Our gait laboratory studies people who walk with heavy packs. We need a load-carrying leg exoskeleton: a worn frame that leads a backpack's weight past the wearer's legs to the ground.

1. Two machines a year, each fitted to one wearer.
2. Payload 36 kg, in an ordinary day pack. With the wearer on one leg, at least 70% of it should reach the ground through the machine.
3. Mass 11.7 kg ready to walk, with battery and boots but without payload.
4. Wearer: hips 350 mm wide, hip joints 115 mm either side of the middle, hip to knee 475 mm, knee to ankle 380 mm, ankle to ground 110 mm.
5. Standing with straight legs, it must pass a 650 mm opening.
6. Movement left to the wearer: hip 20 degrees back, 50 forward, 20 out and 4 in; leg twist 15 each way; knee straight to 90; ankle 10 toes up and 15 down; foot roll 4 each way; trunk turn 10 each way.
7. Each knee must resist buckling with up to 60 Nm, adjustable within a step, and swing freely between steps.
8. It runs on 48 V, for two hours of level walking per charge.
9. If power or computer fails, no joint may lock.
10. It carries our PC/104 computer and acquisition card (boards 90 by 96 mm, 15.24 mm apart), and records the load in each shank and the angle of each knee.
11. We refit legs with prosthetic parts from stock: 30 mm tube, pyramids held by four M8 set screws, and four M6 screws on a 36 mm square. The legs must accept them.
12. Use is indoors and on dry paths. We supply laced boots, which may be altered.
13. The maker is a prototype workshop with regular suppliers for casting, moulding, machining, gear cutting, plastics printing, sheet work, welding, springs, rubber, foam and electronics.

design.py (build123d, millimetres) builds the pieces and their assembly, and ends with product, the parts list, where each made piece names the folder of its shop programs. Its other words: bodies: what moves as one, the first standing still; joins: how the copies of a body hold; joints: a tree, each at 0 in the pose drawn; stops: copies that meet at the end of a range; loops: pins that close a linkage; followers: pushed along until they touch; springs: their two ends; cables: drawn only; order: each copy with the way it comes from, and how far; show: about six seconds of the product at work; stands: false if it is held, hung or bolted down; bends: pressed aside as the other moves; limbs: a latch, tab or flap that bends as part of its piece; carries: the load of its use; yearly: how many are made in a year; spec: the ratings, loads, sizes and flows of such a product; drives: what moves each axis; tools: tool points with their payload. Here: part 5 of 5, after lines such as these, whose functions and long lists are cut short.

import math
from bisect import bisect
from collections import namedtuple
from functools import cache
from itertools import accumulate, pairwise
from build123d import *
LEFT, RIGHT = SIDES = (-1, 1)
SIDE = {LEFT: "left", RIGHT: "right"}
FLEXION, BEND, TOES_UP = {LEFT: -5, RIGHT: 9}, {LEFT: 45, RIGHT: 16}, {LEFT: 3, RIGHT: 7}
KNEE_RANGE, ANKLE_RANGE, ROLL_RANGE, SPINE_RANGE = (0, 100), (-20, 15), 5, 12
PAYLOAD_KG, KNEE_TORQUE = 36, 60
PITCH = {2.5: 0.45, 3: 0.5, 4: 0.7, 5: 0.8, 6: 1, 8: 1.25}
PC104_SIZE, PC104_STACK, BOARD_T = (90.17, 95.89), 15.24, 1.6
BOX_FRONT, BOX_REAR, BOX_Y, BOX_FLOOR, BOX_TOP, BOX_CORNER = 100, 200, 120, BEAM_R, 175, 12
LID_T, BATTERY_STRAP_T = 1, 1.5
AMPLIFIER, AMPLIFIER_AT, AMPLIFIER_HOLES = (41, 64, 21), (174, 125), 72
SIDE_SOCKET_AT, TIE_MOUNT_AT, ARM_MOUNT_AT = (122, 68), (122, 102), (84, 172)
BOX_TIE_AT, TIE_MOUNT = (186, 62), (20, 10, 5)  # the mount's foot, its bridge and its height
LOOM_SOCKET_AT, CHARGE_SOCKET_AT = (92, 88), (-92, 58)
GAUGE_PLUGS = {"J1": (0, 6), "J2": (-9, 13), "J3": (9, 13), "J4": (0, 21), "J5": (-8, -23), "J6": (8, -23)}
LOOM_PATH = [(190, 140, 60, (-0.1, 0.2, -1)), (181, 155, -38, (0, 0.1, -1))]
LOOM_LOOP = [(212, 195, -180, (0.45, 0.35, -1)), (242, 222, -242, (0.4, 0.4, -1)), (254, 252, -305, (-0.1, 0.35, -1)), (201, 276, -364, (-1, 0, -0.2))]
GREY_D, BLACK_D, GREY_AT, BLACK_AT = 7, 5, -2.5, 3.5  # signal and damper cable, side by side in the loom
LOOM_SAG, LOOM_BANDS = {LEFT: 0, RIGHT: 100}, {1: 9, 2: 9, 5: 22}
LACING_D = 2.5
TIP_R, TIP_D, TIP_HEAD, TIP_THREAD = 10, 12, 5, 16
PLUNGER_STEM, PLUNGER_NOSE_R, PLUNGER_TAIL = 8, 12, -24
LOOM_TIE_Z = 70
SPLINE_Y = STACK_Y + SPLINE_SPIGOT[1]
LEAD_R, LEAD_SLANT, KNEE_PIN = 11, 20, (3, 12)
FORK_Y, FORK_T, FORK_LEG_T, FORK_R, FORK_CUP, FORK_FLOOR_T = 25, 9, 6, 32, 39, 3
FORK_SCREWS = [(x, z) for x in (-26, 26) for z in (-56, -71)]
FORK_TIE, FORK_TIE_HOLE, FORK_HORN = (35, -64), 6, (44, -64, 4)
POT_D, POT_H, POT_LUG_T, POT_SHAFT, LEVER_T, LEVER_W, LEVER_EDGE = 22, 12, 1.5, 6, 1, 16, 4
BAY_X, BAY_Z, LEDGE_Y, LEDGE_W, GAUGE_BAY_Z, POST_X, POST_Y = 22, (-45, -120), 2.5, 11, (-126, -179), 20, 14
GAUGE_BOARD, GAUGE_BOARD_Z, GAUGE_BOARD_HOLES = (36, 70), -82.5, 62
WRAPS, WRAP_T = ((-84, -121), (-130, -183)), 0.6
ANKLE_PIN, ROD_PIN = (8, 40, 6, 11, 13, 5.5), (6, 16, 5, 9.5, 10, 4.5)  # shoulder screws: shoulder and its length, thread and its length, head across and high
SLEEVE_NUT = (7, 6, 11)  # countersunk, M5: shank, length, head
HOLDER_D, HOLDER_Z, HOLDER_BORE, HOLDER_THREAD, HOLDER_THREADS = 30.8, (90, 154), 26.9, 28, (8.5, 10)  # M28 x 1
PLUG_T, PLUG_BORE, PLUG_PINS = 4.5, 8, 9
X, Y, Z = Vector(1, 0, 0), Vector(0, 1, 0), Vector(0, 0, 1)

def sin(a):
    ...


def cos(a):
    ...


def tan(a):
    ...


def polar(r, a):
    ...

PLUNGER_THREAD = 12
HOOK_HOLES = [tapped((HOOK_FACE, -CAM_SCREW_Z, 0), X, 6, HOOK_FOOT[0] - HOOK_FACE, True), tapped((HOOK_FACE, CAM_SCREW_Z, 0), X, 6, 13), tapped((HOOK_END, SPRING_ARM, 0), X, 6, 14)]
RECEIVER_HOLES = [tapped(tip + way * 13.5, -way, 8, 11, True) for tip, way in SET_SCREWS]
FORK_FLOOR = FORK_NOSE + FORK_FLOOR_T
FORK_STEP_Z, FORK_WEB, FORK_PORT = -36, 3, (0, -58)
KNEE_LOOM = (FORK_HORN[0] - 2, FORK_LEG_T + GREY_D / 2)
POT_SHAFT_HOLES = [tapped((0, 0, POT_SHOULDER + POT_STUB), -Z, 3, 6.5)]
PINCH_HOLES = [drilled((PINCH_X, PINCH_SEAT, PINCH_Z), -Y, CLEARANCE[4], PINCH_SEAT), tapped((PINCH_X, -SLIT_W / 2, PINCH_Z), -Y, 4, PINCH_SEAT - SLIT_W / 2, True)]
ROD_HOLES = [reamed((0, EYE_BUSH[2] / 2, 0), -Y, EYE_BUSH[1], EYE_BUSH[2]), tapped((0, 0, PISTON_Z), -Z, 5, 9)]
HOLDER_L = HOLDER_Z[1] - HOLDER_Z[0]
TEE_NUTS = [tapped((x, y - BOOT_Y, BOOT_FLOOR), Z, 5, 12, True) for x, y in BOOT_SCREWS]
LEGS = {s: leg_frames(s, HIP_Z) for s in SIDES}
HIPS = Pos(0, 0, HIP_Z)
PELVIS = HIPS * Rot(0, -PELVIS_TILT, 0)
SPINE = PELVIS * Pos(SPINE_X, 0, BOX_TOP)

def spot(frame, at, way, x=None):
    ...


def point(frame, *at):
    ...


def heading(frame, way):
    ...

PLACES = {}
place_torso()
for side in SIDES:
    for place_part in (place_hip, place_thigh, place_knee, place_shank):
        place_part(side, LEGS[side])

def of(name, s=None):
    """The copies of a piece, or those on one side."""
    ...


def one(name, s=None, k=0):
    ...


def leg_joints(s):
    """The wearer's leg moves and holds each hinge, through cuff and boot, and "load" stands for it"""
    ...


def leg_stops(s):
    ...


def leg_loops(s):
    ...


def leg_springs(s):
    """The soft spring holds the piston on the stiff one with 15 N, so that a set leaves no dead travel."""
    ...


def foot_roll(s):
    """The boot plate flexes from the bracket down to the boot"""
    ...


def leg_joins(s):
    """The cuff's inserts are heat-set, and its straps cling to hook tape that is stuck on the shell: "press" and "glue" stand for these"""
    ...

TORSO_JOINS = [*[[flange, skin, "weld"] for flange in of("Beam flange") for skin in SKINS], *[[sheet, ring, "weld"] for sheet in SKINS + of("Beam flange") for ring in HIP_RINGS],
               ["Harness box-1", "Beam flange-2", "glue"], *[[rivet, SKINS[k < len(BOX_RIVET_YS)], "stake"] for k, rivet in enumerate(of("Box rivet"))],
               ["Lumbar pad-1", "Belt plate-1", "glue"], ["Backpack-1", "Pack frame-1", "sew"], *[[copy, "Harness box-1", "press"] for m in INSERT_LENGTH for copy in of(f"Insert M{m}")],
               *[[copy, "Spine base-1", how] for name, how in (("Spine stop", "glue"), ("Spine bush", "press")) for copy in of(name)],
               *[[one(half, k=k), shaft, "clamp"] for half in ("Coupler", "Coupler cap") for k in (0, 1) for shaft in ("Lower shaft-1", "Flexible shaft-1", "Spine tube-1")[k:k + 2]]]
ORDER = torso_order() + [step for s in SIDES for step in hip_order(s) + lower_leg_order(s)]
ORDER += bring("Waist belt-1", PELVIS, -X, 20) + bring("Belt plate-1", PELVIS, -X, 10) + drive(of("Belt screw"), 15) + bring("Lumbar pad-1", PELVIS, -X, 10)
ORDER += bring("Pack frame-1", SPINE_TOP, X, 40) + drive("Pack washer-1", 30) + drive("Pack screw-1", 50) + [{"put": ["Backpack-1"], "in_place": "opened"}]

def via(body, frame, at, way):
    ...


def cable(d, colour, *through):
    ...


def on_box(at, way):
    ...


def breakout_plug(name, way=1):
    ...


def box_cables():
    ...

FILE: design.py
def loom_points(s):
    """Where the loom hangs: the body that it goes with, the point, its heading there, and the way from the grey cable to the black one."""
    rows = [("pelvis", row, 0) for row in LOOM_PATH] + [(f"{SIDE[s]} slide", row, LOOM_SAG[s] * (k + 3) / 6) for k, row in enumerate(LOOM_LOOP)]
    return [(body, Vector(x, s * y, z - sag), Vector(u, s * v, w), Vector(-w, 0, u).normalized()) for body, (x, y, z, (u, v, w)), sag in rows]


def loom_lacing(s):
    r = (GREY_D + BLACK_D + LACING_D) / 2
    turn = lambda tail: [(polar(r, a), polar(1, a + 90)) for a in range(0, 360, 90)] + [((r + 4, -1), (1, 0.5)), ((r + tail, 1), (1, 0))]
    bands = [(body, spot(HIPS, *lie), LOOM_BANDS[k]) for k, (body, *lie) in enumerate(loom_points(s)) if k in LOOM_BANDS]
    return [cable(LACING_D, "black", *[via(body, frame, (*at, 0), (*way, 0)) for at, way in turn(tail)]) for body, frame, tail in bands]


def leg_cables(s):
    leg, side = LEGS[s], SIDE[s]
    slide, thigh, shank = (lambda at, way, body=body, frame=frame: via(f"{side} {body}", frame, at, way) for body, frame in (("slide", leg.knee), ("thigh", leg.knee), ("shank", leg.shank)))
    plug = lambda name, way: shank((s * GAUGE_PLUGS[name][0], s * (LEDGE_Y + BOARD_T + 5), GAUGE_BOARD_Z - GAUGE_PLUGS[name][1]), way)
    crossing = lambda z: [on_box((180, 0, z), Y)] * (s == RIGHT)
    (x, z), (ax, az), lid = SIDE_SOCKET_AT, AMPLIFIER_AT, BOX_REAR + LID_T
    socket = (s * LOOM_SOCKET_AT[0], LOOM_SOCKET_AT[1])

    def loom(out, aside, name):
        """It hangs behind the thigh in a loop that is slack in every pose, and is tied above and below the knee; between the ties it bows out far enough for the leg to straighten."""
        loop = [via(body, HIPS, at + across * out, way) for body, at, way, across in loom_points(s)]
        loop += [via(f"{side} slide", HIPS, (70, s * 262, -330 - LOOM_SAG[s] - out), (-1, -0.2, 0.4))] * (s == RIGHT)
        tie, entry = (KNEE_LOOM[0] + out, s * (FORK_Y + KNEE_LOOM[1]), FORK_TIE[1]), (WRAPS[0][0] + FORK_SCREWS[1][1]) / 2
        return [*loop, slide((48, s * 8 + aside, 102), (-1, -s * 0.4, -0.15)), thigh((21, aside, LOOM_TIE_Z), -Z), thigh((31, s * 16 + aside, 40), (0.3, s * 0.7, -1)),
                thigh((38 + out, s * 62, 8), (0.2, 0, -1)), shank((tie[0], s * 41, -42), (0, -s * 0.5, -1)), shank(tie, -Z), shank((26, s * 43, entry - 9 - out), (-1, s * 0.3, 0)),
                shank((5 - 1.4 * out, s * (FORK_Y + 2), entry), -s * Y), plug(name, (0, -s, -1))]

    floor, groove, slant = FORK_Y + FORK_FLOOR, FORK_Y + 5, (0, -s * cos(LEAD_SLANT), sin(LEAD_SLANT))
    leads = lambda k: [shank((0, k * groove, -24), -Z), shank((0, k * groove, -44), -Z), shank((0, k * (groove + 3.5), FORK_PORT[1] + 4.5), -Z),
                       *[shank((0, k * (FORK_Y + y), FORK_PORT[1]), -k * Y) for y in (4, -1.5)]]
    gauges = [cable(1, "white", shank((i * (POST_X - 0.6), j * 19.5, -146), (-i, 0, 0.5)), *[shank((i * x + j, s * y, z), Z) for x, y, z in ((4, 22, -132), (4, 22, -116), (18, 16, -100), (18, 16, -72))],
                    plug("J5" if i == -s else "J6", -s * Y)) for i in (-1, 1) for j in (-1, 1)]
    return [cable(4, "white", breakout_plug("J2" if s == LEFT else "J3"), *crossing(80), on_box((162, s * 99, z + 2), (-0.3, s, 0)), on_box((x + 18, s * (BOX_Y - 17), z), -X), on_box((x, s * (BOX_Y - 10), z), s * Y)),
            cable(4, "grey", breakout_plug("J4" if s == LEFT else "J5"), *crossing(122), on_box((lid - 10, *socket), X)),
            cable(5, "white", on_box((x, s * (BOX_Y + 14), z), s * Y), on_box((x + 2, s * (BOX_Y + 32), z + 34), Z), on_box((ax - 20, s * (BOX_Y + 42), az + 40), (1, 0, 0.6)),
                  on_box((ax - 7, s * (BOX_Y + 26), az + 17), -s * Y)),
            cable(GREY_D, "#dcdcd8", on_box((lid + 14, *socket), X), on_box((lid + 28, s * 108, socket[1] - 34), (-0.3, s * 0.4, -1)), *loom(GREY_AT, 2.7 * s, "J1")),
            cable(BLACK_D, "black", on_box((ax + 7, s * (BOX_Y + 26), az + 17), s * Y), on_box((ax + 34, s * (BOX_Y + 38), az + 4), (0.2, 0, -1)),
                  on_box((BOX_TIE_AT[0], s * (BOX_Y + TIE_MOUNT[2] + BLACK_D / 2), BOX_TIE_AT[1]), -Z), *loom(BLACK_AT, -3.6 * s, "J2")),
            cable(1.5, "white", shank((0, s * (floor + 8), -POT_D / 2), -Z), *leads(s), shank((s * 14, s * 18, -72), -Z), shank((s * 14, s * 18, -92), -Z), plug("J4", -s * Y)),
            cable(1.5, "red", shank((0, -s * SPLINE_Y, -LEAD_R), slant), shank((0, -s * (floor + 1), (floor + 1 - SPLINE_Y) * tan(LEAD_SLANT) - LEAD_R), slant), *leads(-s),
                  *[shank((s * 21, s * y, -90), s * Y) for y in (-6, 12)], plug("J3", -s * Y)),
            *gauges]


CABLES = box_cables() + leg_cables(LEFT) + leg_cables(RIGHT) + loom_lacing(LEFT) + loom_lacing(RIGHT)

# ================================================================ what each piece is
ALUMINIUM, STRONG_ALUMINIUM, ALUMINIUM_SHEET, STEEL = "aluminium 6061-T6", "aluminium 7075-T6", "aluminium 5052-H32", "alloy steel 42CrMo4"
BLACK, HARNESS_PAINT = "#1a1b1d anodised aluminium", "#26282a paint"


def made(name, material, finish, **more):
    return {"folder": name.lower().replace(" ", "_"), "material": material, "finish": finish, **more}


def bought(name, material, finish, grams, **more):
    return {"bought": name, "material": material, "finish": finish, "grams": grams, **more}


def stainless(name):
    return {"bought": name, "finish": "stainless steel"}


def thread(male, d, start, end, pitch=None):
    return {"male": male, "d": d, "pitch": pitch or PITCH[d], "from": [0, 0, start], "to": [0, 0, end]}


def threads_of(holes):
    return [{"male": False, "d": h.tap, "pitch": PITCH[h.tap], "from": list(h.at), "to": list(h.at + h.along * h.tap_depth)} for h in holes if h.tap]


def shoulder_screw(d, length, m, threaded, head_d, head_h, grams):
    return bought(f"shoulder screw ISO 7379 {d} x {length}, M{m}", STEEL, "steel", grams, threads=[thread(True, m, -length, -length - threaded)])


PIECES = {
    "Outer skin": made("Outer skin", ALUMINIUM_SHEET, HARNESS_PAINT),
    "Inner skin": made("Inner skin", ALUMINIUM_SHEET, HARNESS_PAINT),
    "Beam flange": made("Beam flange", ALUMINIUM_SHEET, HARNESS_PAINT),
    "Hip ring left": made("Hip ring left", ALUMINIUM, HARNESS_PAINT),
    "Hip ring right": made("Hip ring right", ALUMINIUM, HARNESS_PAINT),
    "Harness box": made("Harness box", "PA12", "#26282a plastic"),
    "Box rivet": bought("blind rivet 4 x 8 with large flange 12", ALUMINIUM_SHEET, "black paint", 0.7, set=True),
    "Insert M3": {"bought": "INSERT M3x6"},
    "Insert M4": {"bought": "INSERT M4x8"},
    "Insert M5": {"bought": "INSERT M5x8"},
    "Waist belt": bought("padded waist belt, 115 wide, with buckle", "fabric", "#66704c fabric", 260),
    "Belt plate": made("Belt plate", STRONG_ALUMINIUM, "aluminium"),
    "Lumbar pad": made("Lumbar pad", "foam", "#2a2a2c foam"),
    "Belt screw": stainless("ISO7380 M4x10"),
    "Battery": bought("lithium battery pack 48 V 0.8 Ah with protection board and thermistor", "ABS", "#2b3f77 plastic", 290),
    "Battery strap": made("Battery strap", ALUMINIUM_SHEET, "aluminium"),
    "Strap screw": stainless("ISO7380 M3x6"),
    "Computer": bought("PC/104 computer 5 V 4 W", "FR4", "#1d5c36 plastic", 90),
    "Acquisition card": bought("PC/104 acquisition card, 16 analogue inputs, 4 outputs, 5 V 1.5 W", "FR4", "#1d5c36 plastic", 70),
    "Breakout board": made("Breakout board", "FR4", "#1d5c36 plastic"),
    "Standoff": bought("PC/104 standoff M3 x 15.24, male-female", "aluminium 6061-T6", "aluminium", 1, threads=[thread(True, 3, 0, -6), thread(False, 3, PC104_STACK, PC104_STACK - 7)]),
    "Stack screw": stainless("ISO4762 M3x6"),
    "Box lid": made("Box lid", ALUMINIUM_SHEET, BLACK),
    "Lid screw": stainless("ISO7380 M3x6"),
    "Main switch": bought("miniature toggle switch, 6 A 125 V, bush M6 x 0.75", "PBT-GF30", "chrome", 5, threads=[thread(True, 6, 7, -LID_T, 0.75)]),
    "Switch nut": bought("panel nut M6 x 0.75", "brass C360", "chrome", 0.3, threads=[thread(False, 6, 0, 1.6, 0.75)]),
    "Fuse holder": bought("panel fuse holder M12 with fuse 5 x 20, 3 A 125 V", "PBT-GF30", "black plastic", 8, threads=[thread(True, 12, 0, -10, 1.5)]),
    "Fuse holder nut": {"bought": "ISO4035 M12x1.5"},
    "Loom socket": bought("panel socket with keyed, locking plug and cable clamp, 10 poles, 3 A 125 V", "PA6", "#b9d3c0 plastic", 7),
    "Charge socket": bought("panel socket with keyed blanking plug, 2 poles, 15 A 125 V", "PA6", "#b5371f plastic", 7),
    "Socket screw": stainless("ISO7380 M3x8"),
    "Socket nut": {"bought": "ISO10511 M3"},
    "Amplifier": bought("digital servo amplifier 14 to 55 V, 3 A, on its heat plate", "aluminium 6061-T6", "aluminium", 60),
    "Amplifier socket": bought("panel socket with keyed plug, 6 poles, 5 A 125 V", "PA6", "white plastic", 7),
    "Side screw": stainless("ISO7380 M3x6"),
    "Tie mount": bought("self-adhesive cable tie mount 20 x 20", "PA6", "white plastic", 1),
    "Box tie": bought("cable tie 4.8 x 100", "PA6", "white plastic", 0.6, flexible=True),
    "Spine base": made("Spine base", STRONG_ALUMINIUM, "aluminium"),
    "Base screw": stainless("ISO4762 M5x12"),
    "Spine stop": bought("hardened dowel pin 6 h6 x 16", "bearing steel 100Cr6", "steel", 3.5),
    "Spine bush": bought("flanged plain bush 16 x 20 x 12", "sintered bronze", "bronze", 12),
    "Lower shaft": made("Lower shaft", STEEL, "steel"),
    "Coupler": made("Coupler", ALUMINIUM, "aluminium"),
    "Coupler cap": made("Coupler cap", ALUMINIUM, "aluminium"),
    "Coupler screw": stainless("ISO4762 M5x25"),
    "Flexible shaft": bought("pultruded glass-fibre rod 16 x 82", "glass-fibre composite", "#8d9088 plastic", 32),
    "Spine tube": made("Spine tube", ALUMINIUM, "aluminium"),
    "Top shaft": made("Top shaft", ALUMINIUM, "aluminium"),
    "Top screw": stainless("ISO4762 M4x30"),
    "Top nut": {"bought": "ISO10511 M4"},
    "Pack frame": made("Pack frame", "PA12", "#26282a plastic"),
    "Pack washer": bought("large washer ISO 7093 M6", "stainless steel 304", "stainless steel", 2.8),
    "Backpack": bought("backpack 22 l with shoulder straps", "fabric", "#232427 fabric", 480),
    "Pack screw": stainless("ISO7380 M6x25"),
    "Hip housing": made("Hip housing", ALUMINIUM, "aluminium"),
    "Hip dowel": bought("hardened dowel pin 4 h6 x 30", "bearing steel 100Cr6", "steel", 2.9),
    "Hip bearing outer ring": bought("thin-section crossed roller bearing 50 x 66 x 8", "bearing steel 100Cr6", "steel", 55),
    "Hip bearing inner ring": bought("thin-section crossed roller bearing 50 x 66 x 8", "bearing steel 100Cr6", "steel", 25),
    "Hip bracket": made("Hip bracket", STRONG_ALUMINIUM, "aluminium"),
    "Hip screw": stainless("ISO7380 M4x30"),
    "Spring casing": made("Spring casing", ALUMINIUM, "aluminium"),
    "Casing screw": stainless("ISO7380 M5x20"),
    "Hip spring": made("Hip spring", "spring steel", "steel"),
    "Contact plate": made("Contact plate", "acetal (POM)", "white plastic"),
    "Circlip": bought("circlip DIN 472 40 x 1.75", "spring steel", "blackened steel", 5, flexible=True),
    "Hip rotor": made("Hip rotor", STRONG_ALUMINIUM, "aluminium"),
    "Keeper": made("Keeper", STRONG_ALUMINIUM, "aluminium"),
    "Keeper screw": stainless("ISO4762 M4x16"),
    "Abduction spring": bought("die spring ISO 10243 25 x 25, 425 N/mm, free length 25", "spring steel", "#d8b520 paint", 42),
    "Abduction plunger": made("Abduction plunger", "brass C360", "brass", threads=[thread(True, 8, PLUNGER_TAIL, PLUNGER_TAIL + PLUNGER_THREAD)]),
    "Plunger nut": {"bought": "ISO7040 M8"},
    "Cam": made("Cam", STRONG_ALUMINIUM, "titanium"),
    "Cam screw": stainless("ISO4762 M6x50"),
    "Hip plunger": made("Hip plunger", STRONG_ALUMINIUM, "aluminium", threads=threads_of(HOOK_HOLES)),
    "Plunger tip": made("Plunger tip", "stainless steel 303", "stainless steel", threads=[thread(True, 6, -TIP_THREAD, -2)]),
    "Tip nut": {"bought": "ISO4035 M6"},
    "Abduction pin": made("Abduction pin", STEEL, "steel"),
    "Pin clip": {"bought": "DIN6799 6"},
    "Slide housing": made("Slide housing", STRONG_ALUMINIUM, "aluminium"),
    "Pin bush": bought("flanged plain bush 8 x 12 x 12", "sintered bronze", "bronze", 6),
    "Thigh tube": made("Thigh tube", ALUMINIUM, "aluminium"),
    "Bearing sleeve": made("Bearing sleeve", ALUMINIUM, "aluminium"),
    "Ball bushing": bought("self-aligning linear ball bushing 1/2 x 7/8 x 1 1/4 inch, 0.5 degrees, 1290 N static", "bearing steel 100Cr6", "steel", 19),
    "Bushing clip": bought("circlip DIN 472 22 x 1", "spring steel", "blackened steel", 1, flexible=True),
    "Slide shaft": made("Slide shaft", "hardened shaft steel", "steel"),
    "Roller axle": made("Roller axle", STEEL, "steel"),
    "Slider": made("Slider", "acetal (POM)", "white plastic"),
    "Cam roller": bought("needle track roller NATR 5, 5 x 16 x 12, 3 kN static", "bearing steel 100Cr6", "steel", 14),
    "Roller clip": {"bought": "DIN6799 4"},
    "Cuff collar": made("Cuff collar", STRONG_ALUMINIUM, "aluminium"),
    "Collar pin": bought("hardened dowel pin 5 h6 x 15", "bearing steel 100Cr6", "steel", 2.3),
    "Yaw stop": bought("hardened dowel pin 5 h6 x 20", "bearing steel 100Cr6", "steel", 3.1),
    "Shaft washer": bought("large washer ISO 7093 M8", "stainless steel 304", "stainless steel", 6.3),
    "Shaft screw": stainless("ISO7380 M8x10"),
    "Cuff plate": made("Cuff plate", "spring steel", "blackened steel"),
    "Collar screw": stainless("ISO7380 M5x10"),
    "Cuff spacer": made("Cuff spacer", "PA12", "#26282a plastic"),
    "Cuff shell left": made("Cuff shell left", "PA12", "#1b1c1e plastic"),
    "Cuff shell right": made("Cuff shell right", "PA12", "#1b1c1e plastic"),
    "Cuff insert": {"bought": "INSERT M4x8"},
    "Cuff screw": stainless("ISO7380 M4x16"),
    "Cuff rivet": {"bought": "RIVET 4x3", "finish": "aluminium"},
    "Cuff pad": made("Cuff pad", "foam", "#e6e2cf foam"),
    "Cuff strap": bought("hook-and-loop strap 38 x 400", "fabric", "#1e1f20 fabric", 12),
    "Yaw housing": made("Yaw housing", STRONG_ALUMINIUM, "aluminium"),
    "Yaw bush": bought("flanged plain bush 16 x 18 x 12, steel lined with PTFE", "steel DC01", "steel", 6),
    "Pyramid screw": stainless("ISO4026 M8x14"),
    "Loom tie": bought("cable tie 4.8 x 200", "PA6", "black plastic", 1, flexible=True),
    "Knee housing": made("Knee housing", STRONG_ALUMINIUM, "aluminium"),
    "Fill washer": bought("copper sealing ring DIN 7603 A 4 x 8 x 1", "copper", "copper", 0.3),
    "Fill plug": stainless("ISO7380 M4x8"),
    "Outer blade": made("Outer blade", "spring steel", "steel"),
    "Inner blade": made("Inner blade", "spring steel", "steel"),
    "Inner spline": made("Inner spline", "titanium grade 2", "titanium"),
    "Core": made("Core", "mild steel S235", "steel"),
    "Coil": bought("potted magnet coil 29 AWG, 430 turns, 8.1 ohm, 2 A peak", "copper", "copper", 20),
    "Side plate": made("Side plate", "mild steel S235", "steel"),
    "Lip seal": bought("rotary lip seal 47.6 x 51 x 2.5", "rubber FKM", "black rubber", 1),
    "O-ring": {"bought": "ORING 33.5x1"},
    "Knee bearing outer ring": bought("thin-section ball bearing 6709, 45 x 55 x 6", "bearing steel 100Cr6", "steel", 16),
    "Knee bearing inner ring": bought("thin-section ball bearing 6709, 45 x 55 x 6", "bearing steel 100Cr6", "steel", 9),
    "Knee fork left": made("Knee fork left", STRONG_ALUMINIUM, "aluminium"),
    "Knee fork right": made("Knee fork right", STRONG_ALUMINIUM, "aluminium"),
    "Grommet": bought("cable grommet, bore 4, for a hole of 7 in a wall of 3", "rubber EPDM", "black rubber", 0.2),
    "Damper pin": bought("hardened dowel pin 3 h6 x 12", "bearing steel 100Cr6", "steel", 0.7),
    "Damper screw": stainless("ISO4762 M3x14"),
    "Fork dowel": bought("hardened dowel pin 4 h6 x 12", "bearing steel 100Cr6", "steel", 1.2),
    "Fork screw": stainless("ISO7380 M4x12"),
    "Potentiometer": bought("rotary potentiometer 10 kohm, 22 mm, flange mount, tapped shaft", "PBT-GF30", "#4a4fa8 plastic", 12),
    "Potentiometer shaft": bought("rotary potentiometer 10 kohm, 22 mm, flange mount, tapped shaft", "stainless steel 303", "blackened steel", 1.8, threads=threads_of(POT_SHAFT_HOLES)),
    "Potentiometer screw": stainless("ISO4762 M2.5x4"),
    "Pot lever": made("Pot lever", "stainless steel 304", "stainless steel"),
    "Hub washer": stainless("ISO7089 M3"),
    "Hub screw": stainless("ISO7380 M3x6"),
    "Lever screw": stainless("ISO7380 M3x6"),
    "Knee tie": bought("cable tie 4.8 x 100", "PA6", "white plastic", 0.6, flexible=True),
    "Shank frame": made("Shank frame", STRONG_ALUMINIUM, "aluminium"),
    "Bumper": made("Bumper", "rubber NR", "black rubber"),
    "Gauge board": made("Gauge board", "FR4", "#1d5c36 plastic"),
    "Board screw": stainless("ISO4762 M3x8"),
    "Strain gauge": bought("foil strain gauge, half bridge, 350 ohm", "PET", "#c98a2c plastic", 0.1),
    "Upper wrap": bought("cloth tape, wound", "fabric", "#222325 fabric", 4, flexible=True),
    "Lower wrap": bought("cloth tape, wound twice", "fabric", "#222325 fabric", 5, flexible=True),
    "Pyramid adapter": bought("prosthetic four-hole pyramid adapter, titanium, ISO 10328 125 kg", "titanium grade 2", "titanium", 55),
    "Adapter screw": stainless("ISO7380 M6x12"),
    "Tube adapter": bought("prosthetic tube clamp adapter 30 mm, ISO 10328 125 kg", STRONG_ALUMINIUM, "aluminium", 62, threads=threads_of(RECEIVER_HOLES + PINCH_HOLES)),
    "Pinch screw": stainless("ISO4762 M4x16"),
    "Shank tube": made("Shank tube", ALUMINIUM, "aluminium"),
    "Ankle bush": made("Ankle bush", "phosphor bronze", "bronze"),
    "Spring holder": made("Spring holder", STRONG_ALUMINIUM, BLACK, threads=[thread(False, HOLDER_THREAD, 0, HOLDER_THREADS[0], 1), thread(False, HOLDER_THREAD, HOLDER_L, HOLDER_L - HOLDER_THREADS[1], 1)]),
    "Holder plug": made("Holder plug", STRONG_ALUMINIUM, BLACK, threads=[thread(True, HOLDER_THREAD, 0, PLUG_T, 1)]),
    "Locking pellet": bought("nylon locking pellet 2.5 x 4", "PA6", "white plastic", 0.02),
    "Stiff spring": made("Stiff spring", "TPU", "#8a3324 rubber"),
    "Soft spring": made("Soft spring", "TPU", "black rubber"),
    "Clamp pin": bought("hardened dowel pin 4 h6 x 36", "bearing steel 100Cr6", "steel", 3.5),
    "Holder clamp": made("Holder clamp", STRONG_ALUMINIUM, BLACK),
    "Holder clamp cap": made("Holder clamp cap", STRONG_ALUMINIUM, BLACK),
    "Clamp screw": stainless("ISO4762 M4x16"),
    "Ankle rod": made("Ankle rod", STEEL, "steel", threads=threads_of(ROD_HOLES)),
    "Eye bush": bought("plain bush 6 x 8 x 6, steel lined with PTFE", "steel DC01", "steel", 1),
    "Piston": made("Piston", STEEL, "steel"),
    "Piston screw": {"bought": "ISO4762 M5x10"},
    "Ankle bracket left": made("Ankle bracket left", STRONG_ALUMINIUM, BLACK),
    "Ankle bracket right": made("Ankle bracket right", STRONG_ALUMINIUM, BLACK),
    "Ankle pin": shoulder_screw(*ANKLE_PIN, 23),
    "Rod pin": shoulder_screw(*ROD_PIN, 7.5),
    "Bracket screw": stainless("ISO7380 M5x8"),
    "Sleeve nut": bought("countersunk sleeve nut M5, 7 x 6", "stainless steel 303", "stainless steel", 1.3, threads=[thread(False, 5, 0, -SLEEVE_NUT[1])]),
    "Plate screw": stainless("ISO10642 M5x12"),
    "Boot plate left": made("Boot plate left", STRONG_ALUMINIUM, "#34363a paint"),
    "Boot plate right": made("Boot plate right", STRONG_ALUMINIUM, "#34363a paint"),
    "Heel screw": stainless("ISO7380 M5x10"),
    "Heel washer": {"bought": "ISO7089 M5"},
    "Heel spring": made("Heel spring", "spring steel", "blackened steel"),
    "Heel pad": made("Heel pad", "foam", "#2a2a2c foam"),
    "Heel tread": bought("rubber heel top piece, 15 thick", "rubber NR", "black rubber", 68),
    "Boot left": bought("military boot, left, heel cut back, with two tee nuts", "leather", "#1f2021 leather", 520, threads=threads_of(TEE_NUTS)),
    "Boot right": bought("military boot, right, heel cut back, with two tee nuts", "leather", "#1f2021 leather", 520, threads=threads_of(TEE_NUTS)),
    "Boot screw": stainless("ISO7380 M5x12"),
}


def stride(lead):
    """Four moments of a step in which the lead leg swings through: flexion of the hip, bend of the knee, toes up."""
    swing = [(14, 62, 2), (30, 8, 0), (16, 18, -8), (0, 6, 6)]
    stance = [(0, 6, 6), (-18, 8, 14), (-20, 20, 2), (-5, 45, -18)]
    for k, moments in enumerate(zip(swing, stance)):
        move = {"spine yaw": lead * (-4, -10, -6, 0)[k]}
        for s, (flexion, bend, toes), sway in zip((lead, -lead), moments, ((10, 4, 0, -3)[k], (-3, -2, 0, 3)[k])):
            move |= {f"{SIDE[s]} hip flexion": flexion - FLEXION[s], f"{SIDE[s]} knee": bend - BEND[s], f"{SIDE[s]} ankle": toes - TOES_UP[s], f"{SIDE[s]} hip abduction": sway, f"{SIDE[s]} leg yaw": s * sway,
                     f"{SIDE[s]} foot roll": -min(sway, ROLL_RANGE)}
        yield {"move": move, "seconds": 0.6}


JOINTS = [{"name": "spine yaw", "type": "hinge", "on": "pelvis", "moves": "spine", "at": point(SPINE, 0, 0, 0), "axis": heading(SPINE, Z), "range": [-SPINE_RANGE, SPINE_RANGE], "holds_by": "load"},
          *leg_joints(LEFT), *leg_joints(RIGHT)]
BODIES = {}
for piece_name, piece_places in PLACES.items():
    for copy_name, (_, body_name, _) in zip(of(piece_name), piece_places):
        BODIES.setdefault(body_name, []).append(copy_name)

product = {
    "name": "Quasi-passive load-carrying leg exoskeleton",
    "yearly": 2,
    "pieces": PIECES,
    "bodies": BODIES,
    "joins": TORSO_JOINS + leg_joins(LEFT) + leg_joins(RIGHT),
    "joints": JOINTS,
    "stops": [{"joint": "spine yaw", "at": k * SPINE_RANGE, "between": ["Coupler-1", stop]} for k, stop in zip((1, -1), of("Spine stop"))] + leg_stops(LEFT) + leg_stops(RIGHT),
    "loops": leg_loops(LEFT) + leg_loops(RIGHT),
    "followers": [{"joint": f"{SIDE[s]} {joint}", "between": [one(a, s), one(b, s)], "toward": -1}
                  for s in SIDES for joint, a, b in (("hip spring", "Contact plate", "Plunger tip"), ("abduction spring", "Abduction plunger", "Slide housing"))],
    "springs": leg_springs(LEFT) + leg_springs(RIGHT),
    "bends": [[one("Stiff spring", s), one("Piston", s)] for s in SIDES],
    "limbs": [foot_roll(s) for s in SIDES],
    "cables": CABLES,
    "order": ORDER,
    "show": [*stride(LEFT), *stride(RIGHT), {"move": {f"{SIDE[s]} {joint}": 0 for s in SIDES for joint in ("hip flexion", "knee", "ankle", "hip abduction", "leg yaw", "foot roll")}, "seconds": 0.6}],
    "drives": [],  # the wearer moves every axis; the knee dampers only brake
    "tools": [{"on": "Pack frame-1", "at": point(PELVIS, 225, 0, 400), "payload_kg": PAYLOAD_KG}],
    "carries": [{"on": ["Pack frame-1"], "newtons": round(9.81 * PAYLOAD_KG)}],
    "stands": False,  # it is worn
    "spec": {"grams": 11700, "volts": 48, "loads": [{"joint": f"{SIDE[s]} knee", "newton_metres": KNEE_TORQUE} for s in SIDES]},
}
